Hi, next one for you: a solar-powered robot that floats about a swimming pool and skims the surface, so that owners stop spending their evenings with a net. We'd sell 30,000 a year to people with ordinary garden pools. It lives in the water all season, in chlorine or salt and full sun, and the owner never plugs it in. It should take leaves, petals and insects, and keep everything down to a quarter of a millimetre. It has to cover the whole surface, turn away from walls and ladders, get itself out of corners, and free itself when a twig jams it.

Some numbers. It has to hold at least a litre of debris, up to 1 kg wet, and the owner must be able to empty it without tools, and without the catch falling back into the pool. Plan on 5 W average for everything on board, and 7 hours from a full charge with no sun. Keep it under 650 mm long, 550 wide and 220 high so that it ships as a normal parcel, and under 5.5 kg, because people will lift it out with one hand while it's full. Children will be in the water with it: nothing above 30 V DC anywhere, nothing that can hurt a finger, and one obvious button that stops it.

On money, I need it to leave the factory at about 120 euros with the tooling spread over three years. How it's made, and by whom, is up to you. Please tell me plainly what you can't promise before we've had one in a tank.

**Design reasoning**

## What the brief asks in newtons and watt-hours

I assume 4.5 kg for the robot. With 1 kg of wet debris it weighs 5.5 × 9.81 = 54 N, so the handle and its path into the deck are designed for 60 N. Seven hours at 5 W is 35 Wh. At 30,000 a year and 120 euros, nearly every shaped piece should be injection moulded, and pieces should repeat so that one tool serves several places.

## Getting leaves in on 5 W

Two floats carry a deck, with an open tunnel between them. A paddle wheel at the bow pulls the surface layer into a mesh tray in the tunnel, and two paddle wheels at the stern drive and steer.

| Choice | Taken | Alternative | Why it loses |
|---|---|---|---|
| Taking in water | paddle wheel, 279 mm long | pump and filter bag | a layer 280 × 20 mm at 0.1 m/s is 0.56 l/s; against 3 kPa that is 1.7 W, or 5.6 W at 30% efficiency: over the whole budget |
| Emptying | tray slides out of the bow | basket lifts through the deck | a 295 × 272 mm opening takes 80,000 mm² of roof; the panels need 95,600 |
| Keeping the catch | screen that folds flat | fixed back, equally high | its top at 105 mm would hit the intake wheel, whose blades reach down to 62 |
| Steering | two stern wheels, centres 195 mm apart | one wheel and a rudder | still three sealed actuators, and no turning on the spot in a corner |
| Sun | two 7 W panels | one | at about 4.5 W net, five hours of full sun give 22 Wh, not 35 |
| Storage | lithium iron phosphate, 0.3 kg | lead-acid | at 30 Wh/kg, 1.2 kg for the same 35 Wh |

The tunnel is about 307 mm wide. With two floats of 67.5 mm and the overhanging deck and bumpers, the width comes to 484 mm.

## A tray that passes under the wheel

The tray's rim lies 54 mm above the feet, 8 mm under the intake's blades. Flanges on the tray run in channels moulded on the floats. With the tray drawn out 196 mm, 56 mm of flange is still in the level channel, so it doesn't drop while the owner changes grip. There is no outer stop; it then comes right out.

The screen is hinged at the tray's back and lies flat behind it. As the tray is pushed home, two pegs ride up ramps on the floats and stand the screen at 84°. It then reaches 105 mm, about 20 mm above the water. Ribs on the floats close the tunnel beside it, save for 2.5 mm over the tray's rim.

Two stainless leaf springs hold the tray shut. When the robot hangs by its bow handle, the tray's weight goes into the closed rear ends of the channels, not into the springs.

## One sealed drive, used three times

All shafts lie 99 mm above the feet, and the water is expected at about 84. The shafts therefore run above the surface, and the seals face splash. The intake dips about 20 mm and the stern wheels nearly 30.

| At 100 rpm | Drag on one blade at tip speed | Torque |
|---|---|---|
| Intake | ½ × 1000 × 0.39² × 2 × 0.0061 m² = 0.9 N | × 0.037 m = 0.034 N m |
| Stern wheel | ½ × 1000 × 0.44² × 2 × 0.0023 m² = 0.45 N | × 0.042 m = 0.019 N m |

About three blades of each wheel are in the water at once, but only one dips fully. Counted as two full blades, the three wheels take about 0.14 N m, or 1.5 W. That leaves 3.5 W for seals, motor losses and electronics. A brushed 6 V gear motor rated at 0.2 N m leaves the intake 0.2 − 2 × 0.034 = 0.13 N m for leaves, twigs and the seal's friction, which must be measured.

The controller limits each motor to 1 A, about 0.3 N m, which is 8 N at an intake blade's tip. Motor current also shows a jam, and the wheel then reverses. This saves encoders and their wiring, which serves the price.

The gearbox's own bush carries one end of each wheel. At the other end an acetal bush turns on a 6 mm stainless pin, with 0.25 mm clearance. An acetal hub takes the torque from the shaft's flat and passes it to the blades through slots in its rim. One motor platform, one can and one hub serve all three drives, so each tool makes 90,000 pieces a year.

## Floating level, even with a leak

Each float is about 63 mm wide at half its draught. Drawing 82 mm over some 460 mm of effective length, the pair encloses about 4.8 litres; the flooded bows take off about 0.3, and the electronics box, which dips in, adds about 0.5. That carries 5 kg; at 4.5 kg the robot floats about 5 mm higher and the wheels dip that much less. Closed-cell foam fills them, so a cracked hull doesn't sink the robot. Water that gets in drains through two feet of each float.

Battery and stern drives are heavy aft, so the foam is cut away low in the bows, which flood. The starboard bow floods higher, up to 52 mm against 28, because the intake's motor sits to port.

## Sun, pack and wires

The panels work in series at 18 V; a third would make that 27 V, and probably bring the open-circuit voltage past the 30 V limit. I expect about 9 W into the pack in full sun. The pack holds 6.4 V × 6 Ah = 38 Wh and sits low in a gasketed box between the stern wheels. The main board hangs under the box's lid.

As drawn, the stop button works through the controller alone: it fails when the controller hangs, and the wheels could run on. The button must therefore set a latch on the main board, which opens all three motor bridges by itself, at the cost of a few small parts; it isn't in the model yet. Only after a second, long press may the controller clear the latch; the press that stops the wheels must never restart them, however long it's held. Clearing must take a pulse, so that an output that hangs high or low can't restart the wheels.

Each bow corner has a sensor pod with two infrared eyes, one looking ahead and one aside. Eight leads run under the deck to keyed inline plugs, those from motors and sensors in clips, and no cable crosses a moving joint.

## Materials and processes

| Pieces | Material | Process, and what it asks |
|---|---|---|
| Deck, surround, handle, hulls, box and lid | ASA, for sun | injection moulded; mostly 2.2 to 2.5 mm walls, drafted |
| Platforms, stern brackets | PP-GF30, stiff and indifferent to pool water | injection moulded |
| Wheels, tray, screen | PP | injection moulded; the tray over its floor mesh |
| Hubs, bushes | acetal | injection moulded |
| Bumpers | TPU | injection moulded; screws clamp in steel sleeves |
| Sensor covers, control panel | PC | injection moulded |
| Motor cans | ABS | injection moulded |
| Float filling | closed-cell foam | moulded, glued in |
| Meshes | PP, 200 micron | die cut |
| Box gasket, battery pad | EPDM sponge | die cut |
| Button | silicone | pressed |
| Tray catches | spring stainless 301 | stamped |
| Boards | FR4 | etched and assembled |

Motors, shaft seals, O-rings, pins, panels, pack, plugs and stainless screws are bought.

## Building it upside down

Panels, surround, control panel, sensor pods and handle go on the deck first. It is then turned over. The closed box goes in, then each wheel as a unit with its drive and far support, located by short spigots on the deck's bosses and, at the stern brackets, by bosses on the box. Leads are plugged in, the floats go over the drives, and the bumpers follow. The tray slides in last.

The owner can take out only the tray. Wheels and battery need a workshop, which takes the floats off first.

## Against the brief

- **Size:** met: 560 × 484 × 188 mm, against 650 × 550 × 220.
- **Mass under 5.5 kg:** to be tested. The estimate is 4.5 kg, but the expected waterline belongs to about 5 kg.
- **Lifting it full, with one hand:** missed. The 60 N handle load covers a robot of up to 5.1 kg with a full tray, or 4.8 kg while the bows still hold their 0.3 litres of water; a heavier one needs the handle checked again. Nor does 60 N allow for a jerk, and a broken handle drops the robot on a foot: before release, handle, screws and deck bosses must be worked out and pull-tested for twice the heaviest full robot with that water, 2 × 6.8 × 9.81 = 133 N, which may cost some plastic. The bosses come first, since they stand free and the pull bends them. In the model all three are still those designed for 60 N.
- **A litre, 1 kg:** volume met, about 1.2 litres level with the folded screen. The lift with 1 kg is missed, as above, and its pull test stays open.
- **Quarter of a millimetre:** the mesh meets it at 0.2 mm, but beside the screen 2.2 + 0.3 = 2.5 mm stays open over the tray's rim: missed until a lip closes it. Other leakage round tray and screen is to be tested.
- **Emptying without tools or spills:** no tools are needed. The catches' pull, estimated at 20 to 30 N, and spilling are to be tested. The springs bend to an estimated 800 MPa at each click, so they need a life test.
- **7 hours at 5 W:** a new pack reaches it on paper, 38.4 / 5 = 7.7 h; one that has aged below about 91% of its capacity misses it. That stays open: the pack must grow, or the buyer say whether seven hours when new will do. The 5 W average and the sun's 9 W are to be tested.
- **Never plugged in:** not shown. Five hours of full sun give 5 × 9 = 45 Wh, or 9 h at 5 W; dull days must be worked out.
- **30 V:** 18 V working; the open-circuit voltage on a cold, bright day is to be tested.
- **Fingers:** to be tested. The 8 N at the tip rises toward the axle, to 15 N at 20 mm radius. If that hurts, the current limit must come down.
- **Stop button:** missed when the controller hangs, until the latch is added; then to be tested, also with the controller hung. There is no separate emergency switch. The button is 10 mm across and dark grey; if users don't find it at once, it must be larger or brighter.
- **Coverage, walls, ladders, corners, jams:** to be tested in a tank, with trim.
- **A season in chlorine, salt and sun:** to be tested, the shaft seals first. The motors' brush life must be set against a season's running hours.
- **120 euros:** not costed: pieces, assembly and tooling, spread over 90,000 robots, must be added up before release. Shared drive tooling, brushed motors without encoders and moulded-in rails serve it; 100 screws work against it.

design.py (build123d, millimetres) builds the pieces and their assembly, and ends with product, the parts list, where each made piece names the folder of its shop programs. Part 1 of 3:

FILE: design.py
"""Solar pool skimmer: a white deck on two foam-filled floats, three paddle wheels and a mesh tray.

x points to port, y aft, z up from the feet under the keels. Shells are drawn where they stand;
the pieces of a drive are drawn about the motor's shaft (z), with the gearbox's face at z = 0.
"""

import math
from functools import cache
from itertools import accumulate

from build123d import *


# ---- Moulding and screws
WALL = 2.5
DRAFT = 1.5
RIB = 1.4
RIB_DRAFT = 0.6
GAP = 0.3  # between neighbouring mouldings
TINY, SMALL, LARGE = 2.2, 2.9, 4.2  # ISO 7049 thread-forming screws, A4
PILOT = {TINY: 1.75, SMALL: 2.3, LARGE: 3.35}
CLEAR = {TINY: 2.5, SMALL: 3.3, LARGE: 4.6}
BOARD_HOLE = {TINY: 2.4, SMALL: 3.2}
PILOT_MAX = 38  # the longest core pin
BOSS = {TINY: 4.8, SMALL: 6.2, LARGE: 8.4}
SPIGOT_D, SPIGOT_H = 6.4, 1.2  # on the deck's bosses; they locate the platforms and the box

# ---- Heights and wheel axes
KEEL_Z = 1.5
RIM_Z = 119  # where the deck meets the floats
MOUNT_Z = 140  # where drives and box hang from the deck
AXLE_Z = 99
BOW_Y, STERN_Y = -190, 218
# Afloat, the water stands about 84 over the feet: the intake dips 21, the stern wheels 28, and the shafts stay above it.

# ---- Deck: stations from bow to stern on the port side.
# rim (x, y); knuckle (x, y, z); shoulder (x, y, z; None: in the roof's plane); coaming (x, y, height over the roof)
DECK_STATIONS = [
    ((0, -281), (0, -278, 139), (0, -220, None), (0, -205, 0)),
    ((65, -279), (65, -276, 139), (58, -220, None), (55, -205, 0)),
    ((125, -274), (124, -271, 138), (112, -220, None), (105, -205, 0)),
    ((172, -269), (171, -266, 137), (145, -220, None), (137, -205, 0)),
    ((200, -265), (197, -261, 137), (162, -217, None), (152, -204, 0)),
    ((221, -252), (213, -251, 137), (174, -209, None), (162, -199, 0)),
    ((233, -233), (221, -233, 138), (180, -197, 162), (168, -189, 0)),
    ((238, -205), (224, -205, 140), (182, -178, 164), (169, -172, 1)),
    ((240, -140), (226, -140, 143), (184, -125, 170), (169, -120, 3)),
    ((242, -50), (225, -50, 150), (187, -50, 176), (169, -50, 5)),
    ((241, 35), (217, 35, 161), (192, 32, 179), (169, 30, 5)),
    ((239, 110), (214, 108, 162), (199, 105, 176), (169, 90, 3)),
    ((237, 170), (221, 166, 151), (207, 160, 171), (169, 128, 1)),
    ((235, 215), (224, 208, 144), (213, 201, 166), (168, 146, 0)),
    ((227, 243), (218, 236, 140), (206, 226, 162), (165, 159, 0)),
    ((207, 262), (200, 255, 139), (189, 240, 159), (157, 168, 0)),
    ((175, 271), (170, 265, 139), (161, 246, 158), (143, 172, 0)),
    ((125, 276), (122, 270, 139), (116, 250, 158), (110, 174, 0)),
    ((65, 280), (64, 274, 139), (61, 253, 159), (60, 175, 0)),
    ((0, 281), (0, 275, 139), (0, 254, 159), (0, 176, 0)),
]
CREASE = 3  # length of the blend on each side of knuckle and shoulder
CROWN = 0.035  # how far the faces between the creases swell, over their width
ROOF_Z, ROOF_TILT = 176, 4
ROOF = Plane.XY.offset(ROOF_Z).rotated((ROOF_TILT, 0, 0))  # top of the surround
ROOF_DRAFT = ROOF_TILT + DRAFT
HANDLE_BAY = [(135, -295, 0), (91, -230, 22)]  # half outlines: x, y, corner radius
BAY_R = 3.5
STERN_GRIP = [(86, RIM_Z - 4, 0), (62, 130, 6)]  # x, z
DECK_RIB_Y = (-110, -20, 60)  # cross ribs under the roof
DECK_RIB_H = 7
CLIP_Y = (-120, -40, 40)  # lead clips over the floats
CLIP_X = (181, 188)
CLIP_Z = 157
CLIP_GRIP = 0.4  # a clip's slot is so much narrower than its lead
DRIVE_RIB_L, DRIVE_RIB_T = 16, 2  # across the bosses from which a platform hangs
SPRUE_Y, SPRUE_HOLE = 60, 8  # drilled where the sprue stood, under the surround

# ---- Surround and panels, in the roof's plane
SURROUND = [(0, -159, 0), (7, -159, 4), (10, -202, 8), (165, -202, 17), (165, 167, 25), (70, 172, 600), (0, 172, 0)]
SURROUND_T = 3.5
WINDOW = [(7, -151, 2), (13, -136, 6), (13, 38, 12.9)]
WINDOW_DEPTH, WINDOW_CHAMFER = 11, 1
PANEL_X, PANEL_Y = 87, -20
PANEL_W, PANEL_L, PANEL_T = 139, 344, 2
PANEL_LAP = 2.5  # of the surround over the panel's edge
CELL_ROWS, CELL_PITCH, CELL_L = 17, 19.5, 17
CELL_COLUMNS = ((-47, 29), (0.5, 59), (48, 28))  # middle and width, between the bus ribbons
JUNCTION_Y, JUNCTION = -125, (16, 20, 5)  # potted box behind the panel
TAPE, TAPE_OFF = (12, 320, 1), 50  # two strips of foam tape under each panel, in channels, let the roof grow in the sun
TAPES = [(s * PANEL_X + t * TAPE_OFF, PANEL_Y) for s in (1, -1) for t in (1, -1)]
SCUPPER_X, SCUPPER = (37, 67, 97, 127), (10, 2.6)  # slots that drain the roof
TAB = (10, 3)  # on the surround, at the front of each panel
STRIP_X, STRIP_Y = 160.5, (-108, -19, 70)  # screws that keep the side strips from arching when they are hot
SURROUND_SCREWS = [(s * x, y) for s in (1, -1) for x, y in ((50, 162), (140, 160), (82, -197), *((STRIP_X, y) for y in STRIP_Y))]
SURROUND_BOSS_H = 6

# ---- Control panel
CONSOLE_TILT = 20
CONSOLE = Plane((0, 209, 178)).rotated((-CONSOLE_TILT, 0, 0))  # its top face
CONSOLE_OUTLINE = [(61, -20, 9), (79, 20, 2)]
CONSOLE_T = 2
CONSOLE_LEDGE = 3.5
BUTTON_D, BUTTON_Y = 10, 1
SKIRT, SKIRT_SQUEEZE, WEB_Z, WEB_T = (17.4, 17.4), 0.8, -2.3, 0.6  # of the button, under the panel
LAMP_X = 15.5
CONTROL_BOARD, BOARD_LEDGE = (66, 20), 0.8  # a potted board lies on a ledge all round, which holds back the resin
CONTROL_BOARD_Z, WELL_Z = -10, -13.5
CONTROL_SCREW_X = 21
CONTROL_LEAD = (-29, 1)
SWITCH_H, STEM_GAP = 4.3, 1.1  # the squeezed skirt takes 0.6 of this gap

# ---- Handle
HANDLE_R = 1120  # of its sweep, in plan
HANDLE_Y = -281
HANDLE_SECTION = [(0, 0, 0), (2, 19.5, 5), (22, 26, 9), (29.5, 21, 4), (30.5, 0, 0)]  # aft of its front, over the rim
HANDLE_TAB = [(115, -272, 2), (138, -269, 4), (137, -256, 3), (123, -231, 4), (100, -231, 3), (98.4, -247.5, 2)]  # bears on the deck's rim from below
HANDLE_TAB_T, HANDLE_SCREWS = 3.5, [(129.5, -262), (112, -238)]
TAB_RIB_H, TAB_RIB_T = 12, 2.2  # ribs stand on each tab, and pass through a notch in the bay's wall into the handle's end
TAB_RIBS = [[(105.5, -255), (134, -255)], [(101.5, -249), (120, -249)], [(120, -255), (120, -234)]]
HANDLE_RIB_PITCH = 26
GRIP_HALF, DIMPLE_D, DIMPLE_PITCH, DIMPLE_ROWS = 92, 2.2, 4, 4
GRIP_STEP, GRIP_PADS = 0.25, [[(85, 8, 3), (96, 15, 1), (97, 30, 0)], [(83, 14, 3), (91, 18, 1), (92, 30, 0)]]  # two shallow steps round the grip: x, height over the rim

# ---- Sensor pods and bumpers, port side
POD_Z, SENSOR_Z = 130, 131.5  # the cover's edge, and its board; resin lies between them
POD = [(175, -285, 0), (175, -253, 4), (209, -246, 34), (214, -211, 4), (250, -211, 0), (250, -285, 0)]
POD_SCREW = (209, -247)
POD_WALL, POD_PROUD = 1.8, 0.6
# A hood's own axes lie at the middle of its window: x along it, y inward.
EYE, EYE_LEAN = (-15.5, -14.5), 10  # the window that looks ahead, from the pod's screw; the one that looks aside mirrors it about the diagonal
HOOD, HOOD_Z = [(7.7, 0, 1), (9.2, 13, 0)], 145
SCOOP, SCOOP_Z = [(9, -7, 0), (6, 0.2, 0)], 134.5  # clears the view in front of the window
EYE_Z, EMITTER_X, RECEIVER_X = 138.5, 3.2, -3.2  # the optical axes
EMITTER_Y, RECEIVER_Y = 9.2, 6  # their leads
EMITTER_D, EMITTER_L, EMITTER_BEND, SLEEVE_WALL = 3, 5.3, 1.27, 0.7  # 3 mm LED with bent leads, in a black sleeve that reaches the window
RECEIVER, RECEIVER_LENS_Z = (5, 2.8, 7), 4.5  # Minicast package
POD_SLEEVE_D = 5.3  # round the screw, through board and resin
SENSOR_BOARD = [(-31.5, -7.1, 1.5), (-31.5, -17, 1.5), (-10, -13, 10), (4.1, -4.1, 10), (13, 10, 10), (17, 31.5, 1.5), (7.1, 31.5, 1.5), (0.9, -0.9, 35)]  # fits either corner
SENSOR_LEAD, LEAD_HOLE = (-28.2, -11.6), 9.6  # from the pod's screw; the lead's plug passes the deck's hole
BOARD_T, SENSOR_BOARD_T = 1.6, 1
BUMPER_Z, BUMPER_PROUD, BUMPER_WALL = 103, 5, 3
BUMPER_ROWS = [(BUMPER_Z, -7), (113, BUMPER_PROUD - 0.2), (117.5, BUMPER_PROUD), (RIM_Z, 3)]  # height, offset from the rim
BUMPER_ENDS = {"bow": [(177, -230, 0), (177, -268, 0), (194, -285, 0), (260, -285, 0), (260, -240, 0), (239, -211, 0), (196, -211, 0)],
               "stern": [(166, 235, 0), (200, 199, 0), (237, 199, 0), (260, 230, 0), (260, 295, 0), (188, 295, 0), (166, 277, 0)]}
BUMPER_SCREWS = {"bow": [(189, -260.5), (225, -228)], "stern": [(227.5, 209), (181, 262.5)]}
BUMPER_STUB_D, BUMPER_STUB_Z = 9.5, 102
LIMITER_D, LIMITER_FLANGE, LIMITER_T = 4.2, 7, 0.5  # steel sleeve in which a bumper's screw clamps

# ---- Floats, port side
HULL_IN, HULL_OUT, HULL_STERN = 153.5, 221, 254
QUARTER_R = 42
HULL_PLAN = [(HULL_IN, HULL_STERN, 11), (HULL_IN, -198, 80), (170, -250, 12), (HULL_OUT, -253, 28), (HULL_OUT, HULL_STERN, QUARTER_R)]
BILGE_R = 8
FOREFOOT_Y, FOREFOOT_R = -153, 101
STEP, STEP_Z, STEP_H = 2, 46, 10  # the topsides stand out above a sloping band
STEP_SWEEP = [(-2, -160, 34, 60), (4, -50, 64, 40)]  # out from the side; y and z of the band's corner; its radius
STEP_RAKE = 0.8
CHEEK_X, CHEEK_R = 147, 33.5  # round bosses at the wheels
NOTCH_W, NOTCH_Z = 48, 82  # for the drive's nose
HULL_SCREWS = [(230.5, -140), (231.5, -50), (231, 40), (229.5, 130)]
HULL_PILOTS = [(160, -259), (160, 263)]  # screws whose bosses also locate the float
FEET = [(176, -143), (186, 30), (186, 205)]
FOOT_D, DRAIN_D = 9, 5
FOAM_TOP, SADDLE_Z, SADDLE_W = 100, 79, 54  # the foam is low under the drives
TRIM_Y, TRIM_Z, TRIM_VENT = -135, {"port": 28, "starboard": 52}, 8  # ahead of and below these the bows flood, which trims it level
LIMBER_W = 10  # a slot in the foam leads the water from behind the topsides to the stern's drain
RAIL_X, RAIL_Y, RAIL_T, RAIL_PLAY = 149, (-156, 96), 2.2, 0.3  # the level part of the tray's rail
RAIL_MOUTH = [(-190, -10), (-170, -6.7)]  # y and drop of its flared front end
ROOF_RAIL_Y, RAIL_FLARE = (-143, -126), 4  # the upper rail flares upward between these
NOSE_Y, NOSE_Z = (-166, -159, -153.7), 57.8  # lead-in, land and the edge behind which the tray's catch clicks and stays pressed
RAMP_X, RAMP_Y, RAMP_Z = 143.5, (0, 57, 62), 84.8  # foot, top and end of the ramp that raises the screen
JAMB_X, JAMB_Z = 139, 110  # the rib on which the raised screen leans, and which closes the tunnel beside it

# ---- Tray, drawn shut
TRAY_OUT, TRAY_FREE = 196, 420  # drawn out so far, it is clear of the bow
TRAY_Z, TRAY_RIM_Z = 30, 54
TRAY_X, TRAY_FLANGE_X = 147.5, 154.5
TRAY_FRONT, TRAY_BACK, TAIL_Y = -192, 80, RAIL_Y[1]  # the flanges run on behind the back as two ribbed tails
GLIDE_X, GLIDE_Y, GLIDE_H = (149.3, 153.8), (-103, TAIL_Y - 6.5), 2.2  # humps on the flanges, which run under the upper rails
TRAY_WALL, TRAY_FLOOR, TRAY_DRAFT = 2.2, 3.2, 8
LIP_R = 26
LATTICE_X, LATTICE_Y, LATTICE_ROWS = 140, -147, 12
LATTICE_STEP, LATTICE_RISE, BAR = 15.6, 17.5, 3.2  # half a diamond's width and length
LATTICE_RIBS = (-72, 0, 72)
SIDE_WINDOW_Z = (36, 48.5)
MESH_T, MESH_LAP = 0.3, 2
PULL_W, PULL_Y, PULL_Z = 102, (-179, -156), 49  # finger pocket under the lip
PULL_RIBS, PULL_RIB_PITCH = 9, 10
CATCH_X, CATCH_Y = 150.7, -173
CATCH_W, CATCH_T, CATCH_R = 6, 0.6, 2.4
CATCH_LEGS, CATCH_TURNS = (7, 14, 1.4, 3.4), (10, 35, -80)  # straights and bends; the pair lets go at 20 to 30 N
CATCH_TAIL = 4  # ahead of the screw

# ---- Screen: the tray's tall back, drawn flat about its hinge. It lies aft to pass under the intake, and stands up as the tray is pushed home.
HINGE_Y, HINGE_Z, SCREEN_UP, SCREEN_STOP = 73.5, 49.5, 84, 88  # it stands at the first angle, and its heels stop it at the second
SCREEN_X, SCREEN_L, SCREEN_T = 142.3, 56, 2.6
SCREEN_WINDOWS, SCREEN_STARS_Y = (135, 10, 51), 4  # half width, from and to; a row of the lattice's stars
HINGE_PIN_D, HINGE_PIN_L, HINGE_PIN_X = 3, 12, 135.2  # ISO 8741, A4
KNUCKLE_D, KNUCKLE_X = 6.2, (134, 143.9)
RIDER_D, RIDER_Y, RIDER_Z = 3, 38, 10.5  # the pegs that ride up the ramps

# ---- Paddle wheels
INTAKE_L, INTAKE_R = 279, 37
PADDLE_L, PADDLE_R = 84, 42
BLADES, BLADE_ROOT, BLADE_TIP = 8, 2.9, 1.6
SLOTS, SLOT_R = ((6.5, 63.5), (77, 120)), (3, 6.5)
BRANCH_T = 2.7  # between the slots the slanted blades branch from the upright ones, since eight roots on the axis would be too thick
END_NOTCH, SLEEVE_D, SEAT_D, SEAT_L = 3.5, 15.4, 11, 12.5
WHEEL_END = INTAKE_L / 2
PADDLE_X = WHEEL_END - PADDLE_L / 2

# ---- Drives
MOTOR_X = 154  # the gearbox's face
GEARBOX_D, GEARBOX_L, MOTOR_D, MOTOR_L, MOTOR_OFF = 37, 24, 33, 22.7, 7  # 37 mm spur gear motor with a 520 can
SHAFT_D, SHAFT_FLAT, SHAFT_L, FLAT_L, COLLAR_D, COLLAR_L = 6, 5.5, 27, 13, 12, 6  # ordered long, to carry the seal
MOTOR_HOLES = [(15.5 * math.cos(math.radians(a)), MOTOR_OFF + 15.5 * math.sin(math.radians(a))) for a in range(0, 360, 60)]  # the shaft lies midway between two
MOTOR_SCREWS = MOTOR_HOLES[:4]
TERMINAL_Y, TERMINAL_W, TERMINAL_L = 11, 3, 6
SEAL_D, SEAL_W, SEAL_Z = 16, 7, 6.3  # ISO 6194 seal 6 x 16 x 7 with two lips; its rubber case is sold 0.2 over size
PLATE, PLATE_T, PLATE_R = 51, 3, 5.2
CAN_SCREWS = [(sx * (PLATE / 2 - PLATE_R), sy * (PLATE / 2 - PLATE_R)) for sx in (1, -1) for sy in (1, -1)]
CAN_BORE, CAN_L, CAN_WALL, CAN_DRAFT, CAN_LEAD_Z = 38.4, 55.6, 2.2, 1, -49
ORING_D, ORING_CORD = 42, 2
FOOT_X, FOOT_Z, FOOT_L, FOOT_T = 30, 8, 12.8, 4.5  # the platform's foot and its screws
RELIEF_R, RELIEF_DEPTH = INTAKE_R + 1.5, 1.2  # in the idle platform's foot, for the blades' tips
HUB_R, HUB_Z, HUB_T, HUB_SKIRT = 29, MOTOR_X - WHEEL_END + END_NOTCH, 2.5, 3  # HUB_Z: the face that meets the wheel
PIN_D, PIN_L, PIN_GRIP, PIN_PRESS = 6, 20, 8, 0.02  # ISO 8741, A4; the ridges beside its grooves grip the seat
BUSH_PLAY, SPIGOT_PLAY, PRESS = 0.25, 0.2, 0.1
GRIP_L = 7.5  # of a moulded seat or spigot that has no draft

# ---- Electronics box: a bridge behind the tray, and a battery pod between the stern wheels
BRIDGE_X, BRIDGE_Y, BRIDGE_Z = 134, (89, 165), 72
BOX_POD_X, BOX_POD_Y, BOX_POD_Z = 43, (139, 242), 50
BOX_R, BOX_WALL, BOX_FLANGE, BOX_FLANGE_T = 10, 2.2, 11, 3.4
GASKET_W, GASKET_T, GROOVE_W, GROOVE_DEPTH, GASKET_OUT = 3.8, 3, 4.6, 2, 1.3  # closed-cell sponge, squeezed by a third
BELT_OUT, BELT_T = 5.6, GROOVE_DEPTH + 2.6  # a band under the flange gives the groove a full floor
EAR_RIB_X, EAR_RIB_H = 6.4, 24  # two gussets tie each ear to the wall
LID_T, LID_RIB_H, LID_RIB_X, LID_RIB_Y = 2.2, 7, 18, 11  # its lip and four ribs, which cross round the battery's pad, keep the lid flat
LID_SCREWS = [(s * x, y) for s in (1, -1) for x, y in ((30, 81.7), (92, 81.7), (141.3, 104), (141.3, 150), (95, 172.3), (50.3, 192), (26, 249.3))]
FRONT_EARS, STERN_EAR, EAR_D, EAR_Z = [(118, 70), (-118, 70)], (0, 258), 13, 146
BRACKET_X, BRACKET_Z = BOX_POD_X + GAP, 132  # the back of a stern wheel's inner bracket, and its seat on the box's bosses
BRACKET_L, BRACKET_SCREW, BRACKET_PITCH, BRACKET_CUP = 10.6, 6.2, 24, 1.2  # the bosses stand in cups in its foot
BOW_THRUST_Z = HUB_Z - HUB_T - 1.8  # over its plate's back, with each wheel's end play
STERN_THRUST_Z = WHEEL_END - PADDLE_L + END_NOTCH - HUB_T - 1 - BRACKET_X
BATTERY, BATTERY_Y, BATTERY_Z = (66, 34, 74), 190, 58.5  # two 32700 cells with their protection board
PAD, PAD_T = [(-12, -8, 3), (12, -8, 3), (12, 8, 3), (-12, 8, 3)], 10  # squeezed by a quarter, with about 15 N
DESICCANT, DESICCANT_Y = (40, 10, 50), 222
MAIN_BOARD, MAIN_BOARD_Y, MAIN_BOARD_Z = (160, 44), 135, MOUNT_Z - 9  # hangs under the lid, parts downward
MAIN_SCREWS = [(x, y) for x in (-75.5, 75.5) for y in (-17, 17)] + [(0, -4)]
ENTRY_Y, ENTRY_PITCH, PLUG_Y = 100.5, 18, -13
LEADS = {"starboard motor": 2, "starboard sensor": 6, "starboard panel": 2, "controls": 5,
         "port panel": 2, "port sensor": 6, "intake motor": 2, "port motor": 2}  # ways, from starboard to port
ENTRY_X = {lead: (k - 3.5) * ENTRY_PITCH for k, lead in enumerate(LEADS)}
BATTERY_PLUG = (-20, 15)
PLUG_PITCH, PLUG_H = 2.5, 9.8  # JST XH
LEAD_D = 3.4
GROMMET_HOLE, GROMMET_OVER, GROMMET_D, GROMMET_LIP = 6, 0.6, 9, 1.2
# Each lead meets its tail from the box in a moulded, keyed push-on pair, which is clipped under the roof above the tray
PAIR_X = dict(zip(LEADS, (-130, -102, -74, -46, 46, 74, 102, 130)))
PAIR_Y, PAIR_Z, PAIR_D, PAIR_L = DECK_RIB_Y[1] - 12, 154, 9, 26  # where the halves meet; the size of each
NOSE_D, NOSE_L, NECK_D, NECK_L, FORK_W, FORK_T = 6, 9, 6.6, 3, 11, 2.2
VENT, VENT_D = (105, 140), 6

UP = (Align.CENTER, Align.CENTER, Align.MIN)
DOWN = (Align.CENTER, Align.CENTER, Align.MAX)


# ---------------------------------------------------------------- Shared features


def slope(degrees):
    return math.tan(math.radians(degrees))


def both(half):
    """A whole outline from its port half."""
    return [*half, *((-x, y, r) for x, y, r in reversed(half) if x)]


def grown(corners, grow):
    """Corners (x, y, radius), anticlockwise, with the sides between them moved out by grow."""
    points = [Vector(x, y) for x, y, _ in corners]
    pairs = list(zip(points, points[1:] + points[:1]))
    way = math.copysign(1, sum(a.cross(b).Z for a, b in pairs))
    sides = [(b - a).normalized() for a, b in pairs]
    moved = []
    for point, (_, _, r), before, after in zip(points, corners, sides[-1:] + sides, sides):
        turn = before.cross(after).Z * way
        if abs(turn) > 1e-6:
            corner = point + (before + after).cross(Vector(0, 0, way)) * (grow / (1 + before.dot(after)))
            moved.append((corner.X, corner.Y, max(r + math.copysign(1, turn) * grow, 0.5) if r else 0))
    return moved[::int(way)]


def outline(corners, grow=0):
    """A face through corners (x, y, radius), with its sides moved out by grow."""
    corners = grown(corners, grow)
    with BuildSketch() as sketch:
        Polygon(*(corner[:2] for corner in corners), align=None)
        for x, y, r in corners:
            if r:
                fillet(sketch.vertices().sort_by_distance((x, y))[0], r)
    return sketch.face()


def oblong(x0, x1, y0, y1, r=0):
    return [(x0, y0, r), (x1, y0, r), (x1, y1, r), (x0, y1, r)]


def centred(size, r=0):
    return oblong(-size[0] / 2, size[0] / 2, -size[1] / 2, size[1] / 2, r)


def raised(face, base, height, draft=DRAFT):
    """The face drawn up from the height or plane base, narrowing by the draft."""
    plane = base if isinstance(base, Plane) else Plane.XY.offset(base)
    solid = Solid.extrude_taper(face, (0, 0, height), draft) if draft else Solid.extrude(face, (0, 0, height))
    return plane * solid


def sunk(face, top, depth, draft=DRAFT):
    """The face drawn down from the height or plane top, narrowing by the draft."""
    plane = top if isinstance(top, Plane) else Plane.XY.offset(top)
    return plane * raised(face, 0, depth, draft).mirror(Plane.XY)


def peg(d, height, draft=RIB_DRAFT, mode=Mode.ADD):
    """A round post or core pin at the current locations, d across there; it runs up or down by height and narrows by the draft."""
    end = d / 2 - abs(height) * slope(draft)
    if height > 0:
        Cone(d / 2, end, height, align=UP, mode=mode)
    else:
        Cone(end, d / 2, -height, align=DOWN, mode=mode)


def turned(corners):
    """The solid that a half section (radius, z) makes about the z axis."""
    return Solid.revolve(Face(Wire.make_polygon([(r, 0, z) for r, z in corners])), 360, Axis.Z)


def socket(d, depth):
    """A seat that runs up or down by depth: a lead-in, a drafted mouth, and d across at its far end."""
    way, mouth = math.copysign(1, depth), abs(depth) - GRIP_L
    r = d / 2 + mouth * slope(1)
    drafted = [(r, 0.5 * way)] if mouth > 1 else []
    return turned([(0, 0), (r + 0.5, 0), *drafted, (d / 2, mouth * way), (d / 2, depth), (0, depth)])


def pilot(size, depth):
    """The cored hole of a thread-forming screw, with its lead-in; it runs up or down by depth."""
    r, way = PILOT[size] / 2 + 0.05, math.copysign(1, depth)
    return turned([(0, 0), (size / 2 + 0.15, 0), (r, 0.5 * way), (r - abs(depth) * slope(0.5), depth), (0, depth)])


def gusset(x, corners, thickness):
    """A rib at x with that outline (y, z), thinning upward."""
    low, high = min(z for _, z, _ in corners), max(z for _, z, _ in corners)
    top = thickness / 2 - (high - low) * slope(RIB_DRAFT)
    wedge = Plane.XZ.offset(-300) * outline([(x - thickness / 2, low, 0), (x + thickness / 2, low, 0), (x + top, high + 1, 0), (x - top, high + 1, 0)])
    return Solid.extrude(Plane.YZ.offset(x - thickness) * outline(corners), (2 * thickness, 0, 0)) & Solid.extrude(wedge, (0, -600, 0))


def web(x, corners, thickness):
    """The same, thinning downward."""
    return gusset(x, [(y, -z, r) for y, z, r in corners], thickness).mirror(Plane.XY)


def wall(start, end, base, height, thickness):
    """A straight rib between two points in plan; it stands on the height base, or hangs from it if height is negative."""
    run = Vector(end) - Vector(start)
    side = run.normalized().cross(Vector(0, 0, thickness / 2))
    plan = outline([(p.X, p.Y, 0) for p in (Vector(start) + side, Vector(end) + side, Vector(end) - side, Vector(start) - side)])
    return (raised if height > 0 else sunk)(plan, base, abs(height), RIB_DRAFT)


def spigot_seat(top, way=(0, 0, 1)):
    """The counterbore that takes one of the deck's spigots, sunk from the point top against way."""
    r, depth = (SPIGOT_D + GAP) / 2, SPIGOT_H + 0.2
    return Plane(top, z_dir=way) * turned([(0, 0), (r + 0.3, 0), (r, -0.3), (r, -depth), (0, -depth)])


def at(points, z):
    return [(x, y, z) for x, y in points]


def handed(points):
    return [(s * x, y) for s in (1, -1) for x, y in points]


def sheet(corners, thickness, hole_d=0, holes=()):
    """A flat piece with round holes."""
    with BuildPart() as flat:
        extrude(outline(corners), thickness, dir=(0, 0, 1))
        if holes:
            with Locations(*holes):
                Hole(hole_d / 2)
    return flat.part


def starboard(port_piece):
    with BuildPart() as piece:
        mirror(port_piece, Plane.YZ)
    return piece.part


# ---------------------------------------------------------------- Deck


def roof_z(y):
    return ROOF_Z + y * slope(ROOF_TILT)


def ring(half):
    """A closed curve through one point of each deck station, on both sides."""
    steps = [(math.dist(a[0], b[0]) + math.dist(a[3][:2], b[3][:2])) / 2 for a, b in zip(DECK_STATIONS, DECK_STATIONS[1:])]
    ends = [Vector(half[1].X / steps[0], 0, 0), Vector(-half[-2].X / steps[-1], 0, 0)]
    side = Edge.make_spline(half, ends, parameters=[0, *accumulate(steps)], scale=False)
    return Wire([side, side.mirror(Plane.YZ)])


def along(half, k):
    """The way that a ring runs at station k."""
    if k in (0, len(half) - 1):
        return Vector(-1 if k else 1, 0, 0)
    return ((half[k + 1] - half[k]).normalized() + (half[k] - half[k - 1]).normalized()).normalized()


def rim(grow, z):
    """The deck's edge in plan, moved out by grow, at height z."""
    half = [Vector(*station[0], z) for station in DECK_STATIONS]
    return ring([p + along(half, k).cross(Vector(0, 0, 1)) * grow for k, p in enumerate(half)])


def deck_section(station):
    """Eleven points from the rim over both blended creases to the roof."""
    (ax, ay), knuckle, (cx, cy, cz), (dx, dy, lift) = station
    a, b, c, d = Vector(ax, ay, RIM_Z), Vector(knuckle), Vector(cx, cy, cz or roof_z(cy)), Vector(dx, dy, roof_z(dy) + lift)
    e = Vector(dx * 0.94, dy * 0.95, roof_z(dy * 0.95))

    def blend(before, corner, after):
        p, q = (corner + (v - corner).normalized() * CREASE for v in (before, after))
        return [p, (p + q) / 4 + corner / 2, q]

    def swell(p, q):
        return [(p + q) / 2 + Vector(0, 0, CROWN * max(math.hypot(p.X - q.X, p.Y - q.Y) - 15, 0))]

    low, high = blend(a, b, c), blend(b, c, d)
    return [a, *low, *swell(low[-1], high[0]), *high, *swell(high[-1], d), d, e]


@cache
def deck_skin(inset):
    """The deck's sculpted body, inset below its outer face."""
    sections = [deck_section(station) for station in DECK_STATIONS]
    rings = []
    for j, half in enumerate(zip(*sections)):
        moved = []
        for k, (point, section) in enumerate(zip(half, sections)):
            up = ((section[min(j + 1, 10)] - point).normalized() if j < 10 else Vector()) + ((point - section[j - 1]).normalized() if j else Vector())
            out = ROOF.z_dir if j >= 9 else along(half, k).cross(up).normalized()
            point = point - out * inset
            moved.append(point + up * ((RIM_Z - bool(inset) - point.Z) / up.Z) if j == 0 else point)
        rings.append(ring(moved))
    bands = [Shell.make_loft(rings[i:j + 1], ruled=j == i + 1) for i, j in ((0, 1), (1, 3), (3, 5), (5, 7), (7, 9), (9, 10))]
    return Solid(Shell([Face(rings[0]), Face(rings[-1]), *(face for band in bands for face in band.faces())])).fix()


def handle_bay(grow):
    return sunk(outline(both(HANDLE_BAY), grow + 1.4), RIM_Z + 52, 60)


def pod_room(grow):
    return sunk(outline(POD, grow + 0.8), POD_Z + 30, 30 + grow)


@cache
def deck_form(inset):
    """The deck's body with all its recesses: inset 0 is the outside, WALL the room within."""
    with BuildPart() as form:
        add(deck_skin(inset))
        add(handle_bay(inset), mode=Mode.SUBTRACT)
        if not inset:
            fillet([e for e in form.edges(Select.NEW) if e.center().Z > RIM_Z + 0.5], BAY_R)
        recesses = [
            sunk(outline(both(SURROUND), GAP + inset + 0.8), ROOF.offset(8), 8 + SURROUND_T + inset, ROOF_DRAFT),
            sunk(outline(both(CONSOLE_OUTLINE), GAP + inset + 1.6), CONSOLE.offset(4), 4 + CONSOLE_T + inset, CONSOLE_TILT + DRAFT),
            pod_room(inset), pod_room(inset).mirror(Plane.YZ)]
        add(recesses, mode=Mode.SUBTRACT)
        add([sunk(Pos(x, y) * outline(centred(TAPE), 1 + inset), ROOF.offset(0.5 - SURROUND_T), 0.5 + TAPE[2] + inset, ROOF_DRAFT) for x, y in TAPES], mode=Mode.SUBTRACT)
        with Locations(ROOF), Locations(*at(SURROUND_SCREWS, -SURROUND_T + 0.5)):  # cups for the surround's bosses
            peg(BOSS[SMALL] + 2 + 1.6 * inset, -SURROUND_BOSS_H - 0.5 - 0.8 * inset, ROOF_DRAFT, Mode.SUBTRACT)
    return form.part


@cache
def ceiling(x, y):
    """The height of the deck's underside."""
    return max(p.Z for p, _ in deck_form(WALL).find_intersection_points(Axis((x, y, 0), (0, 0, 1))))


def stern_grip():
    return raised(outline(both(STERN_GRIP)), Plane.XZ.offset(-400), 130, 0)


DRIVE_SCREWS = [(MOTOR_X - FOOT_Z, y + s * FOOT_X) for y in (BOW_Y, STERN_Y) for s in (-1, 1)]
RIM_SCREWS = HULL_SCREWS + BUMPER_SCREWS["bow"] + BUMPER_SCREWS["stern"]
SENSOR_LEADS = [(POD_SCREW[0] + SENSOR_LEAD[0], POD_SCREW[1] + SENSOR_LEAD[1]), (-POD_SCREW[0] + SENSOR_LEAD[1], POD_SCREW[1] - SENSOR_LEAD[0])]


def cross_rib(x0, x1, y, top, bottom, thickness):
    """A rib across the robot on either side, drafted downward."""
    rib = sunk(outline(oblong(x0, x1, y - thickness / 2, y + thickness / 2)), top, top - bottom, RIB_DRAFT)
    return [rib, rib.mirror(Plane.YZ)]


def tab_notch():
    """Lets the ribs of the handle's port tab through the bay's wall; the handle's end covers it."""
    (x0, y0), (x1, y1) = TAB_RIBS[0][0], TAB_RIBS[1][0]
    return raised(outline(oblong(x1 - 2, x0 + 7, y0, y1), TAB_RIB_T / 2 + 0.7), RIM_Z - 1, TAB_RIB_H + 1.5)


@cache
def make_deck():
    seats = at([*handed(DRIVE_SCREWS), STERN_EAR], MOUNT_Z) + at(FRONT_EARS, EAR_Z)
    long_bosses = [(SMALL, RIM_Z, handed(HULL_PILOTS)), (LARGE, RIM_Z, handed(HANDLE_SCREWS)), *((LARGE, z, [(x, y)]) for x, y, z in seats)]
    with BuildPart() as fittings:  # bosses, ribs and lead clips
        for size, z, points in [(SMALL, RIM_Z, handed(RIM_SCREWS)), (SMALL, POD_Z - 10.7, handed([POD_SCREW])), *long_bosses]:
            with Locations(*at(points, z)):
                peg(BOSS[size], 50, -RIB_DRAFT)
        add([rib for x, y in HULL_SCREWS for rib in cross_rib(x, x + 14, y, RIM_Z + 21, RIM_Z + 1, 1.8)]
            + [rib for y in DECK_RIB_Y for rib in cross_rib(22, STRIP_X - 10, y, roof_z(y), roof_z(y) - SURROUND_T - WALL - DECK_RIB_H, RIB + 0.2)]
            + [rib for y in CLIP_Y for rib in cross_rib(CLIP_X[0] - 6, CLIP_X[1] + 6, y, 185, CLIP_Z - 4, 1.8)])
        with Locations(*seats):
            peg(SPIGOT_D, -SPIGOT_H, 3)
        for s in (1, -1):  # a rib across each platform's boss, and a beam from one to the other
            ribs = [((s * (x - DRIVE_RIB_L / 2), y), (s * (x + DRIVE_RIB_L / 2), y)) for x, y in DRIVE_SCREWS]
            beams = [((s * a[0], a[1]), (s * b[0], b[1])) for a, b in (DRIVE_SCREWS[:2], DRIVE_SCREWS[2:])]
            add([wall(a, b, MOUNT_Z + 45, -45, DRIVE_RIB_T) for a, b in ribs + beams])
        add([wall((x - FORK_W / 2, DECK_RIB_Y[1]), (x + FORK_W / 2, DECK_RIB_Y[1]), PAIR_Z + 20, -24, FORK_T) for x in PAIR_X.values()])
        with BuildSketch(Plane.XZ.offset(-DECK_RIB_Y[1])):  # the forks grip the sockets' necks
            with Locations(*((x, PAIR_Z - 3) for x in PAIR_X.values())):
                SlotOverall(6 + NECK_D, NECK_D - 0.4, rotation=90)
        extrude(amount=2, both=True, mode=Mode.SUBTRACT)
        with BuildSketch(*(Plane.XZ.offset(-y) for y in CLIP_Y)):
            with Locations(*handed([(x, CLIP_Z - 3) for x in CLIP_X])):
                SlotOverall(6 + LEAD_D + 0.4, LEAD_D - CLIP_GRIP, rotation=90)
        extrude(amount=2, both=True, mode=Mode.SUBTRACT)
        add(deck_form(WALL / 2), mode=Mode.INTERSECT)
    hatch = [(x, CONSOLE.origin.Y + y * CONSOLE.y_dir.Y - 1, r) for x, y, r in both(CONSOLE_OUTLINE)]
    scuppers = [ROOF.from_local_coords((s * x, SURROUND[2][1] + 0.4, 0)) for x in SCUPPER_X for s in (1, -1)]
    junction = ROOF.from_local_coords((PANEL_X, PANEL_Y + JUNCTION_Y, 0))
    openings = [
        stern_grip(), tab_notch(), tab_notch().mirror(Plane.YZ),
        sunk(outline(both(WINDOW), 2.8), ROOF.offset(-2), 6, ROOF_DRAFT),
        Solid.make_cylinder(SPRUE_HOLE / 2, 10, Plane((0, SPRUE_Y, roof_z(SPRUE_Y) - 10))),
        raised(outline(hatch, -CONSOLE_LEDGE), 160, 30, 0),
        *(Pos(p.X, p.Y) * sunk(outline(centred(SCUPPER)), p.Z + 1, 8, 1) for p in scuppers),
        *(Pos(s * junction.X, junction.Y) * sunk(outline(centred(JUNCTION, 1), 2), junction.Z, 9, 0) for s in (1, -1)),
        *(Solid.make_cylinder(CLEAR[SMALL] / 2, 4, Plane(ROOF.from_local_coords(p) - Vector(0, 0, 2))) for p in at(SURROUND_SCREWS, -SURROUND_T - SURROUND_BOSS_H - 1)),
        *(Solid.make_cylinder(LEAD_HOLE / 2, 4, Plane(p)) for p in at(SENSOR_LEADS, POD_Z - 3)),
        *(Solid.make_cylinder(LARGE / 2 + 0.15, SPIGOT_H, Plane((x, y, z - SPIGOT_H))) for x, y, z in seats),
        *(Pos(p) * pilot(SMALL, -9.4) for p in at(handed([POD_SCREW]), POD_Z)),
        *(Pos(p) * pilot(SMALL, 9.3) for p in at(handed(RIM_SCREWS), RIM_Z)),
        *(Pos(x, y, z) * pilot(size, min(round(ceiling(abs(x), y) - z - 0.3), PILOT_MAX)) for size, z, points in long_bosses for x, y in points)]
    with BuildPart() as deck:
        add(deck_form(0))
        add(deck_form(WALL), mode=Mode.SUBTRACT)
        add(fittings.part)
        add(openings, mode=Mode.SUBTRACT)
    return deck.part


@cache
def make_surround():
    opening = oblong(PANEL_X - PANEL_W / 2, PANEL_X + PANEL_W / 2, PANEL_Y - PANEL_L / 2, PANEL_Y + PANEL_L / 2)
    with BuildPart() as surround:
        add(sunk(outline(both(SURROUND)), 0, SURROUND_T, ROOF_DRAFT))
        add(sunk(outline(both(WINDOW), 2.2), -1, WINDOW_DEPTH - 1, ROOF_DRAFT))
        with Locations(*at(SURROUND_SCREWS, -SURROUND_T)):
            peg(BOSS[SMALL], -SURROUND_BOSS_H)
        with Locations(*at(SURROUND_SCREWS, -SURROUND_T - SURROUND_BOSS_H)):
            add(pilot(SMALL, SURROUND_BOSS_H + 2), mode=Mode.SUBTRACT)
        add(sunk(outline(both(WINDOW), 0.8), 0, WINDOW_DEPTH, ROOF_DRAFT), mode=Mode.SUBTRACT)
        add(sunk(outline(both(WINDOW), 0.8 + WINDOW_CHAMFER), 0, 1.5 * WINDOW_CHAMFER, 45), mode=Mode.SUBTRACT)
        for side in (opening, [(-x, y, r) for x, y, r in opening]):
            add(raised(outline(side, GAP), -SURROUND_T, PANEL_T), mode=Mode.SUBTRACT)
            add(raised(outline(side, -PANEL_LAP), -SURROUND_T, SURROUND_T), mode=Mode.SUBTRACT)
        with Locations(*at(handed([(PANEL_X, PANEL_Y - PANEL_L / 2 + PANEL_LAP)]), 0)):
            Box(*TAB, SURROUND_T - PANEL_T, align=DOWN)
    return surround.part


def make_solar_panel():
    with BuildPart() as panel:
        Box(PANEL_W, PANEL_L, PANEL_T, align=UP)
        with BuildSketch(Plane.XY.offset(PANEL_T)):
            for x, width in CELL_COLUMNS:
                with Locations((x, 0)), GridLocations(0, CELL_PITCH, 1, CELL_ROWS):
                    Rectangle(width, CELL_L)
        extrude(amount=0.4)
        with Locations((0, JUNCTION_Y)):
            Box(*JUNCTION, align=DOWN)
    return panel.part


def make_panel_tape():
    return sheet(centred(TAPE), TAPE[2])


def handle_bar(inset):
    """The handle's sweep between its slanted ends."""
    section = [(y, z or -bool(inset) * (inset + 1), r) for y, z, r in HANDLE_SECTION]
    centre = Axis((0, HANDLE_Y + HANDLE_R, 0), (0, 0, 1))
    with BuildPart() as bar:
        revolve((Plane((0, HANDLE_Y, RIM_Z), (0, 1, 0), (1, 0, 0)) * outline(section, -inset)).rotate(centre, -8), centre, 16)
        add(raised(outline(both(HANDLE_BAY), -GAP - 1.5 * inset), RIM_Z - 2, 32, 1), mode=Mode.INTERSECT)
    return bar.part


def handle_places(aft, z, pitch, reach):
    """Places along the handle's sweep, turned with it."""
    count = int(reach / pitch)
    turns = [math.degrees(k * pitch / HANDLE_R) for k in range(-count, count + 1)]
    return [Pos(0, HANDLE_Y + HANDLE_R) * Rot(0, 0, turn) * Pos(0, aft - HANDLE_R, z) for turn in turns]


@cache
def make_handle():
    (y0, z0, _), (y1, z1, _) = HANDLE_SECTION[1:3]
    centre = Axis((0, HANDLE_Y + HANDLE_R, 0), (0, 0, 1))
    with BuildPart() as hollow:
        add(handle_bar(WALL))
        spine = outline([(14.6, -2, 0), (16, -2, 0), (16.3, 26, 0), (14.3, 26, 0)])
        revolve((Plane((0, HANDLE_Y, RIM_Z), (0, 1, 0), (1, 0, 0)) * spine).rotate(centre, -8), centre, 16, mode=Mode.SUBTRACT)
        with Locations(*handle_places(15, RIM_Z + 26, HANDLE_RIB_PITCH, GRIP_HALF)):
            add(sunk(outline(oblong(-0.95, 0.95, -16, 16)), 0, 23, RIB_DRAFT), mode=Mode.SUBTRACT)
    with BuildPart() as handle:
        add(handle_bar(0))
        for k, pad in enumerate(GRIP_PADS, 1):
            add(raised(outline(both(pad)), Plane.XZ.offset(-HANDLE_Y - 45).shift_origin((0, HANDLE_Y + 45, RIM_Z)), 50, 0) - handle_bar(k * GRIP_STEP), mode=Mode.SUBTRACT)
        add([wall((s * x0, y0), (s * x1, y1), RIM_Z, TAB_RIB_H, TAB_RIB_T) for s in (1, -1) for (x0, y0), (x1, y1) in TAB_RIBS])
        add(hollow.part, mode=Mode.SUBTRACT)
        for side in (HANDLE_TAB, [(-x, y, r) for x, y, r in HANDLE_TAB]):
            add(sunk(outline(side), RIM_Z, HANDLE_TAB_T))
        with Locations(*at(handed(HANDLE_SCREWS), RIM_Z)):
            Cylinder(CLEAR[LARGE] / 2, HANDLE_TAB_T, align=DOWN, mode=Mode.SUBTRACT)
        rows = [y0 + 5 + k * 3.6 for k in range(DIMPLE_ROWS)]
        stud = raised(outline(centred((DIMPLE_D + 0.6, DIMPLE_D + 0.6), 0)), -1.3, 1.4, 25)  # the grip's texture
        add([place * stud for y in rows for place in handle_places(y, RIM_Z + z0 + (y - y0) * (z1 - z0) / (y1 - y0), DIMPLE_PITCH, GRIP_HALF - 3)])
    return handle.part


def eye_places():
    """The two windows of a pod, from its screw, each with the way along it toward the corner."""
    x, y = EYE
    return [(Pos(x, y) * Rot(0, 0, EYE_LEAN), 1), (Pos(-y, -x) * Rot(0, 0, 90 - EYE_LEAN), -1)]


EMITTERS = [eye * Pos(way * EMITTER_X, EMITTER_Y) for eye, way in eye_places()]  # on the sensor board; each looks along its own -y
RECEIVERS = [eye * Pos(way * RECEIVER_X, RECEIVER_Y) for eye, way in eye_places()]
SENSOR_TOP = SENSOR_Z + SENSOR_BOARD_T

@cache
def pod_form(inset):
    """A sensor cover's body: the deck's corner, a little proud, with a hood over each of its two eyes and a scoop in front."""
    eyes = [Pos(*POD_SCREW) * eye for eye, _ in eye_places()]
    with BuildPart() as form:
        add(raised(outline(POD, -0.15 - inset), POD_Z - bool(inset), 30, 1))
        add(deck_skin(inset - POD_PROUD), mode=Mode.INTERSECT)
        with BuildPart(mode=Mode.PRIVATE) as hoods:
            for eye in eyes:
                add(eye * raised(outline(both(HOOD), -inset), SENSOR_Z + 2, HOOD_Z - SENSOR_Z - 2 - inset, 2))
            add(raised(outline(POD, -0.35 - inset), POD_Z, 30, 1), mode=Mode.INTERSECT)
        add(hoods.part)
        add([eye * sunk(outline(both(SCOOP), inset + 0.3), HOOD_Z + 1, HOOD_Z + 1 - SCOOP_Z + inset, 1) for eye in eyes], mode=Mode.SUBTRACT)
        with Locations((*POD_SCREW, SENSOR_TOP + POD_WALL - inset)):
            peg(6.2 + 1.7 * inset, 15, -DRAFT, Mode.SUBTRACT)
    return form.part


def pod_pocket():
    """The room in a cover for its board and the resin behind it, about the screw."""
    with BuildPart() as pocket:
        add(raised(outline(SENSOR_BOARD, 0.3), POD_Z, SENSOR_TOP - POD_Z, 1))
        with Locations((0, 0, SENSOR_TOP)):
            peg(POD_SLEEVE_D, POD_Z - SENSOR_TOP, 1, Mode.SUBTRACT)
    return pocket.part


@cache
def make_port_sensor_cover():
    """Potted upside down: the board lies on its ledge and holds the resin, so that emitters and receivers stay in air."""
    with BuildPart() as room:
        add(pod_form(POD_WALL))
        with Locations(POD_SCREW):
            add(raised(outline(SENSOR_BOARD, -BOARD_LEDGE), SENSOR_TOP, HOOD_Z - SENSOR_TOP, 0.7), mode=Mode.INTERSECT)
            add(sunk(outline(centred((24, 6.4))).rotate(Axis.Z, -45), HOOD_Z, HOOD_Z - SENSOR_TOP, 1), mode=Mode.SUBTRACT)  # ties the screw's well to both walls
    with BuildPart() as cover:
        add(pod_form(0))
        add([room.part, Pos(*POD_SCREW) * pod_pocket()], mode=Mode.SUBTRACT)
        with Locations((*POD_SCREW, POD_Z)):
            Cylinder(CLEAR[SMALL] / 2, 6, align=UP, mode=Mode.SUBTRACT)
    return cover.part


def make_starboard_sensor_cover():
    return starboard(make_port_sensor_cover())


def make_sensor_potting():
    with BuildPart() as resin:
        add(Pos(Z=-SENSOR_Z) * pod_pocket())
        split(bisect_by=Plane.XY, keep=Keep.BOTTOM)
        with Locations(SENSOR_LEAD):  # the lead's soldered ends
            Box(2.6, 3.9, 1.2, align=DOWN, mode=Mode.SUBTRACT)
    return resin.part


def emitter_axis():
    """The back of an emitter's body, over its leads on the board; z is the way that it looks."""
    return Plane((0, -EMITTER_BEND, EYE_Z - SENSOR_TOP), z_dir=(0, -1, 0))


def make_emitter():
    with BuildPart() as emitter:
        with Locations(emitter_axis()):
            Cylinder(EMITTER_D / 2, EMITTER_L, align=UP)
        fillet(emitter.edges().filter_by(GeomType.CIRCLE).sort_by(Axis.Y)[0], 1.4)
        with Locations(emitter_axis()):
            Cylinder(EMITTER_D / 2 + 0.4, 1, align=UP)
        with GridLocations(2.54, 0, 2, 1):
            Box(0.5, 0.5, EYE_Z - SENSOR_TOP + 0.25, align=UP)
            with Locations((0, -EMITTER_BEND / 2, EYE_Z - SENSOR_TOP)):
                Box(0.5, EMITTER_BEND, 0.5)
    return emitter.part


def make_emitter_sleeve():
    """Its end presses on the window, so that no light reaches the receiver inside the cover."""
    with BuildPart() as sleeve:
        with BuildSketch(emitter_axis().offset(1)):
            Circle(EMITTER_D / 2 + SLEEVE_WALL)
            Circle(EMITTER_D / 2, mode=Mode.SUBTRACT)
        extrude(amount=EMITTER_L - 0.7)
    return sleeve.part


def make_receiver():
    """Stands on its three leads; its lens looks along -y."""
    lens = EYE_Z - SENSOR_TOP
    with BuildPart() as receiver:
        with Locations((0, 0, lens - RECEIVER_LENS_Z)):
            Box(*RECEIVER, align=UP)
        with Locations((0, -RECEIVER[1] / 2, lens)):
            Sphere(2)
        with GridLocations(2.2, 0, 3, 1):
            Box(0.5, 0.4, lens, align=UP)
    return receiver.part


WELL = oblong(-CONTROL_BOARD[0] / 2, CONTROL_BOARD[0] / 2, BUTTON_Y - CONTROL_BOARD[1] / 2, BUTTON_Y + CONTROL_BOARD[1] / 2, 2)


def well(top):
    """The room under the control panel in which its board is potted"""
    return raised(outline(WELL, 0.5), WELL_Z, top - WELL_Z, 1)


@cache
def make_control_panel():
    with BuildPart() as panel:
        add(sunk(outline(both(CONSOLE_OUTLINE)), 0, CONSOLE_T, CONSOLE_TILT + DRAFT))
        add(sunk(outline(WELL, 2), -CONSOLE_T, -CONSOLE_T - WELL_Z, 1))
        add(well(CONTROL_BOARD_Z + BOARD_T), mode=Mode.SUBTRACT)
        add(raised(outline(WELL, -BOARD_LEDGE), CONTROL_BOARD_Z + BOARD_T, -CONSOLE_T - CONTROL_BOARD_Z - BOARD_T, 1), mode=Mode.SUBTRACT)
        with Locations(*at(handed([(CONTROL_SCREW_X, BUTTON_Y)]), CONTROL_BOARD_Z + BOARD_T)):
            peg(BOSS[TINY], -CONSOLE_T - CONTROL_BOARD_Z - BOARD_T, -RIB_DRAFT)
            add(pilot(TINY, 6.2), mode=Mode.SUBTRACT)
        with Locations((0, BUTTON_Y)):
            Cylinder(BUTTON_D / 2 + GAP, CONSOLE_T, align=DOWN, mode=Mode.SUBTRACT)
        with Locations(*handed([(LAMP_X, BUTTON_Y)])):
            Cylinder(1.6, CONSOLE_T, align=DOWN, mode=Mode.SUBTRACT)
    return panel.part


def make_control_potting():
    with BuildPart() as resin:
        add(well(CONTROL_BOARD_Z + BOARD_T))
        add(raised(outline(WELL, 0.02), CONTROL_BOARD_Z, BOARD_T, 0), mode=Mode.SUBTRACT)
        with Locations(*at(handed([(CONTROL_SCREW_X, BUTTON_Y)]), CONTROL_BOARD_Z)):
            Cylinder(TINY, 2, align=DOWN, mode=Mode.SUBTRACT)
        with Locations((CONTROL_LEAD[0], BUTTON_Y + CONTROL_LEAD[1], CONTROL_BOARD_Z)):  # the lead's soldered ends
            Box(1.5, 6.5, 1.3, align=DOWN, mode=Mode.SUBTRACT)
    return resin.part


def make_button():
    """A silicone key: its skirt is squeezed between board and panel, and its web springs back."""
    board, r = CONTROL_BOARD_Z + BOARD_T, BUTTON_D / 2
    stem, lip = board + SWITCH_H + STEM_GAP, SKIRT_SQUEEZE - CONSOLE_T
    with BuildPart() as button:
        add(sunk(outline(centred(SKIRT, 2)), lip, lip - board, 0))
        add(sunk(outline(centred(SKIRT, 2), -1.4), lip, lip - WEB_Z, 0), mode=Mode.SUBTRACT)
        add(raised(outline(centred(SKIRT, 2), -1.6), board, WEB_Z - WEB_T - board, 1), mode=Mode.SUBTRACT)
        with BuildSketch(Plane.XZ):
            with BuildLine():
                Polyline((r, 0.2), (r, WEB_Z - WEB_T), (2.2, WEB_Z - WEB_T), (2, stem), (0, stem), (0, 1.2))
                TangentArc((0, 1.2), (r, 0.2), tangent=(1, 0))
            make_face()
        revolve(axis=Axis.Z)
    return button.part


# ---------------------------------------------------------------- Floats and bumpers

HULL_TOP = RIM_Z + 1  # bodies run a little past the rim, and are cut there


def beside(x, y, z, lean):
    """A plane that faces outboard, with y and z as its axes and its top leaning out."""
    return Plane((x, y, z), (0, 1, 0), (1, 0, -slope(lean)))


@cache
def float_body(inset):
    """A float without its fittings: drafted sides, a forefoot that sweeps up, round bilges."""
    r = FOREFOOT_R - inset
    with BuildPart() as body:
        add(sunk(outline(HULL_PLAN, -inset), HULL_TOP, HULL_TOP))
        with BuildSketch(Plane.YZ):
            Polygon(*[(y, z) for y, z, _ in oblong(FOREFOOT_Y - r, 300, KEEL_Z + inset, HULL_TOP + 5)], align=None)
            fillet(vertices().sort_by_distance((FOREFOOT_Y - r, KEEL_Z))[0], r)
        extrude(amount=300, mode=Mode.INTERSECT)
        bottom = body.faces().filter_by(lambda f: f.normal_at().Z < -0.3)
        shared = bottom[0].edges().filter_by(lambda e: e in bottom[1].edges())
        fillet([e for f in bottom for e in f.edges() if e not in shared], BILGE_R - inset)
    return body.part


def topsides(inset):
    """What stands out above the band that runs along the side and round the stern."""
    plan = [(HULL_IN + 3, HULL_STERN + STEP, 14), (HULL_IN + 3, -180, 0), (HULL_OUT + STEP, -180, 0), (HULL_OUT + STEP, HULL_STERN + STEP, QUARTER_R + STEP)]
    levels = [(STEP_Z - 2, -1.2 * STEP), (STEP_Z + STEP_H, 0), (HULL_TOP, 0)]
    sweeps = []
    for out, y, z, r in STEP_SWEEP:
        profile = [(y, z, r), (300, z, 0), (300, 150, 0), (y - STEP_RAKE * (150 - z), 150, 0)]
        sweeps.append(beside(HULL_OUT - HULL_TOP * slope(DRAFT) + out - inset, 0, 0, DRAFT) * outline(profile))
    with BuildPart() as sweep:
        loft(sweeps, ruled=True)
        extrude(sweeps[0], 80, dir=(-1, 0, 0))
    with BuildPart() as body:
        loft([Pos(Z=z) * outline(plan, out - inset - (HULL_TOP - z) * slope(DRAFT)) for z, out in levels], ruled=True)
        add(sweep.part, mode=Mode.INTERSECT)
    return body.part


def cheek(y, inset):
    """The round boss on the tunnel's wall in which a drive's nose lies."""
    r = CHEEK_R - inset
    with BuildSketch() as sketch:
        with BuildLine():
            arc = CenterArc((0, 0), r, 180 + DRAFT, 180 - 2 * DRAFT)
            Polyline(arc @ 0, arc @ 0 - (arc % 0) * 30, arc @ 1 + (arc % 1) * 30, arc @ 1)
        make_face()
    plane = beside(CHEEK_X + inset + (RIM_Z - AXLE_Z) * slope(DRAFT), y, AXLE_Z, -DRAFT)
    return sunk(sketch.face(), plane.offset(24), 24, DRAFT + 1).split(Plane.XY.offset(HULL_TOP), Keep.BOTTOM)


@cache
def hull_form(inset):
    with BuildPart() as form:
        add([float_body(inset), topsides(inset), cheek(BOW_Y, inset), cheek(STERN_Y, inset)])
    return form.part


def ledge(corners, x=RAIL_X, r=0):
    """A rib (y, z) on the tunnel's wall that stands out to x, drafted toward the tunnel; its corners have the radius r."""
    return sunk(outline([(y, z, r) for y, z in corners]), beside(HULL_IN + 3, 0, 0, 0), HULL_IN + 3 - x, RIB_DRAFT)


def lifted(line, by):
    """The far side of a rib that follows a line (y, z), back to its start."""
    return [(y, z + by) for y, z in reversed(line)]


def rails():
    """The channel for the tray's flange, flared at its mouth and closed behind; the catch's nose; the screen's ramp and jamb"""
    (front, back), low, high = RAIL_Y, TRAY_RIM_Z - TRAY_WALL - 0.1, TRAY_RIM_Z + GLIDE_H + RAIL_PLAY
    floor = [*((y, low + drop) for y, drop in RAIL_MOUTH), (front, low)]
    roof = [(ROOF_RAIL_Y[1], high), (ROOF_RAIL_Y[0], high + RAIL_FLARE)]
    channel = [*floor, (back, low), (back, high), *roof, *lifted(roof, RAIL_T), (back + RAIL_T, high + RAIL_T), (back + RAIL_T, low - RAIL_T), *lifted(floor, -RAIL_T)]
    nose = list(zip(NOSE_Y, (NOSE_Z + RAIL_FLARE, NOSE_Z, NOSE_Z)))
    foot, top, end = RAMP_Y
    ramp = [(foot, high + 0.1), (foot, high + 1.1), (top, RAMP_Z), (end, RAMP_Z), (end, RAMP_Z - RAIL_T), (top + 0.5, RAMP_Z - RAIL_T), (foot + 3, high + 0.1)]
    lean = slope(90 - SCREEN_UP)
    face = [(HINGE_Y + SCREEN_T / 2 + 0.1 + (z - HINGE_Z) * lean, z) for z in (high + 0.1, JAMB_Z)]
    jamb = [*face, *((y + RAIL_T, z) for y, z in reversed(face))]
    return [ledge(channel), ledge(nose + lifted(nose, RAIL_T), r=0.6), ledge(ramp, RAMP_X), ledge(jamb, JAMB_X)]


@cache
def make_port_hull():
    with BuildPart() as flange:
        extrude(Face(rim(0, RIM_Z - WALL)), WALL, dir=(0, 0, 1))
        inboard = [(141, -300, 0), (260, -300, 0), (260, 300, 0), (HULL_IN + 0.5, 300, 0), (HULL_IN + 0.5, -205, 0), (163, -234, 0), (141, -238, 0)]
        add(raised(outline(inboard), RIM_Z - 5, 10, 0), mode=Mode.INTERSECT)
    with BuildPart() as hull:
        add(hull_form(0))
        split(bisect_by=Plane.XY.offset(RIM_Z), keep=Keep.BOTTOM)
        add(flange.part)
        add(rails())
        with Locations(*at(FEET, KEEL_Z)):
            peg(FOOT_D, -KEEL_Z, 30)
        add(hull_form(WALL), mode=Mode.SUBTRACT)
        with Locations(*at(HULL_PILOTS, RIM_Z)):  # collars that take the deck's bosses
            peg(BOSS[SMALL] + 3.6, 2, 5)
            peg(BOSS[SMALL] + GAP, 2, -8, Mode.SUBTRACT)
        with Locations(*at(RIM_SCREWS + HULL_PILOTS, RIM_Z)):
            Cylinder(CLEAR[SMALL] / 2, WALL, align=DOWN, mode=Mode.SUBTRACT)
        with Locations(*at(FEET[::2], 0)):
            peg(DRAIN_D, 5, 2, Mode.SUBTRACT)
        for y in (BOW_Y, STERN_Y):
            notch = [(-NOTCH_W / 2, NOTCH_Z, 4), (NOTCH_W / 2, NOTCH_Z, 4), (NOTCH_W / 2 + 1, RIM_Z + 1, 0), (-NOTCH_W / 2 - 1, RIM_Z + 1, 0)]
            add(raised(outline(notch), beside(CHEEK_X - 1, y, 0, 0), 6, 0), mode=Mode.SUBTRACT)
    return hull.part


def make_starboard_hull():
    return starboard(make_port_hull())


@cache
def foam(side):
    """Closed-cell foam, glued into the hull. Its forefoot is cut away, with a vent above, and a slot keeps the stern's drain open"""
    drain_x, drain_y = FEET[2]
    with BuildPart() as block:
        add(float_body(WALL))
        split(bisect_by=Plane.XY.offset(FOAM_TOP), keep=Keep.BOTTOM)
        add([sunk(outline(oblong(100, 260, y - SADDLE_W / 2 - 1, y + SADDLE_W / 2 + 1)), FOAM_TOP + 1, FOAM_TOP + 1 - SADDLE_Z, 2) for y in (BOW_Y, STERN_Y)]
            + [raised(outline(oblong(100, 260, -300, TRIM_Y)), 0, TRIM_Z[side], 2)], mode=Mode.SUBTRACT)
        with Locations((FEET[1][0], BOW_Y, SADDLE_Z)):
            peg(TRIM_VENT + 2, TRIM_Z[side] - SADDLE_Z, 1, Mode.SUBTRACT)
        limber = oblong(drain_x - LIMBER_W / 2, 260, drain_y - LIMBER_W / 2, drain_y + LIMBER_W / 2)
        add(raised(outline(limber), 0, STEP_Z + STEP_H, 1), mode=Mode.SUBTRACT)
    return block.part


def make_port_foam():
    return foam("port")


def make_starboard_foam():
    return starboard(foam("starboard"))


def bumper_form(end, inset):
    """A bumper's body before the float is taken out of it."""
    rows = BUMPER_ROWS if not inset else [(BUMPER_Z + inset, BUMPER_ROWS[0][1] - 0.4 * inset), *((z + 0.6 * inset, out - inset) for z, out in BUMPER_ROWS[1:3])]
    with BuildPart() as form:
        add(Solid.make_loft([rim(out, z) for z, out in rows], ruled=True))
        add(sunk(outline(BUMPER_ENDS[end], -inset), RIM_Z + 3, 25), mode=Mode.INTERSECT)
    return form.part
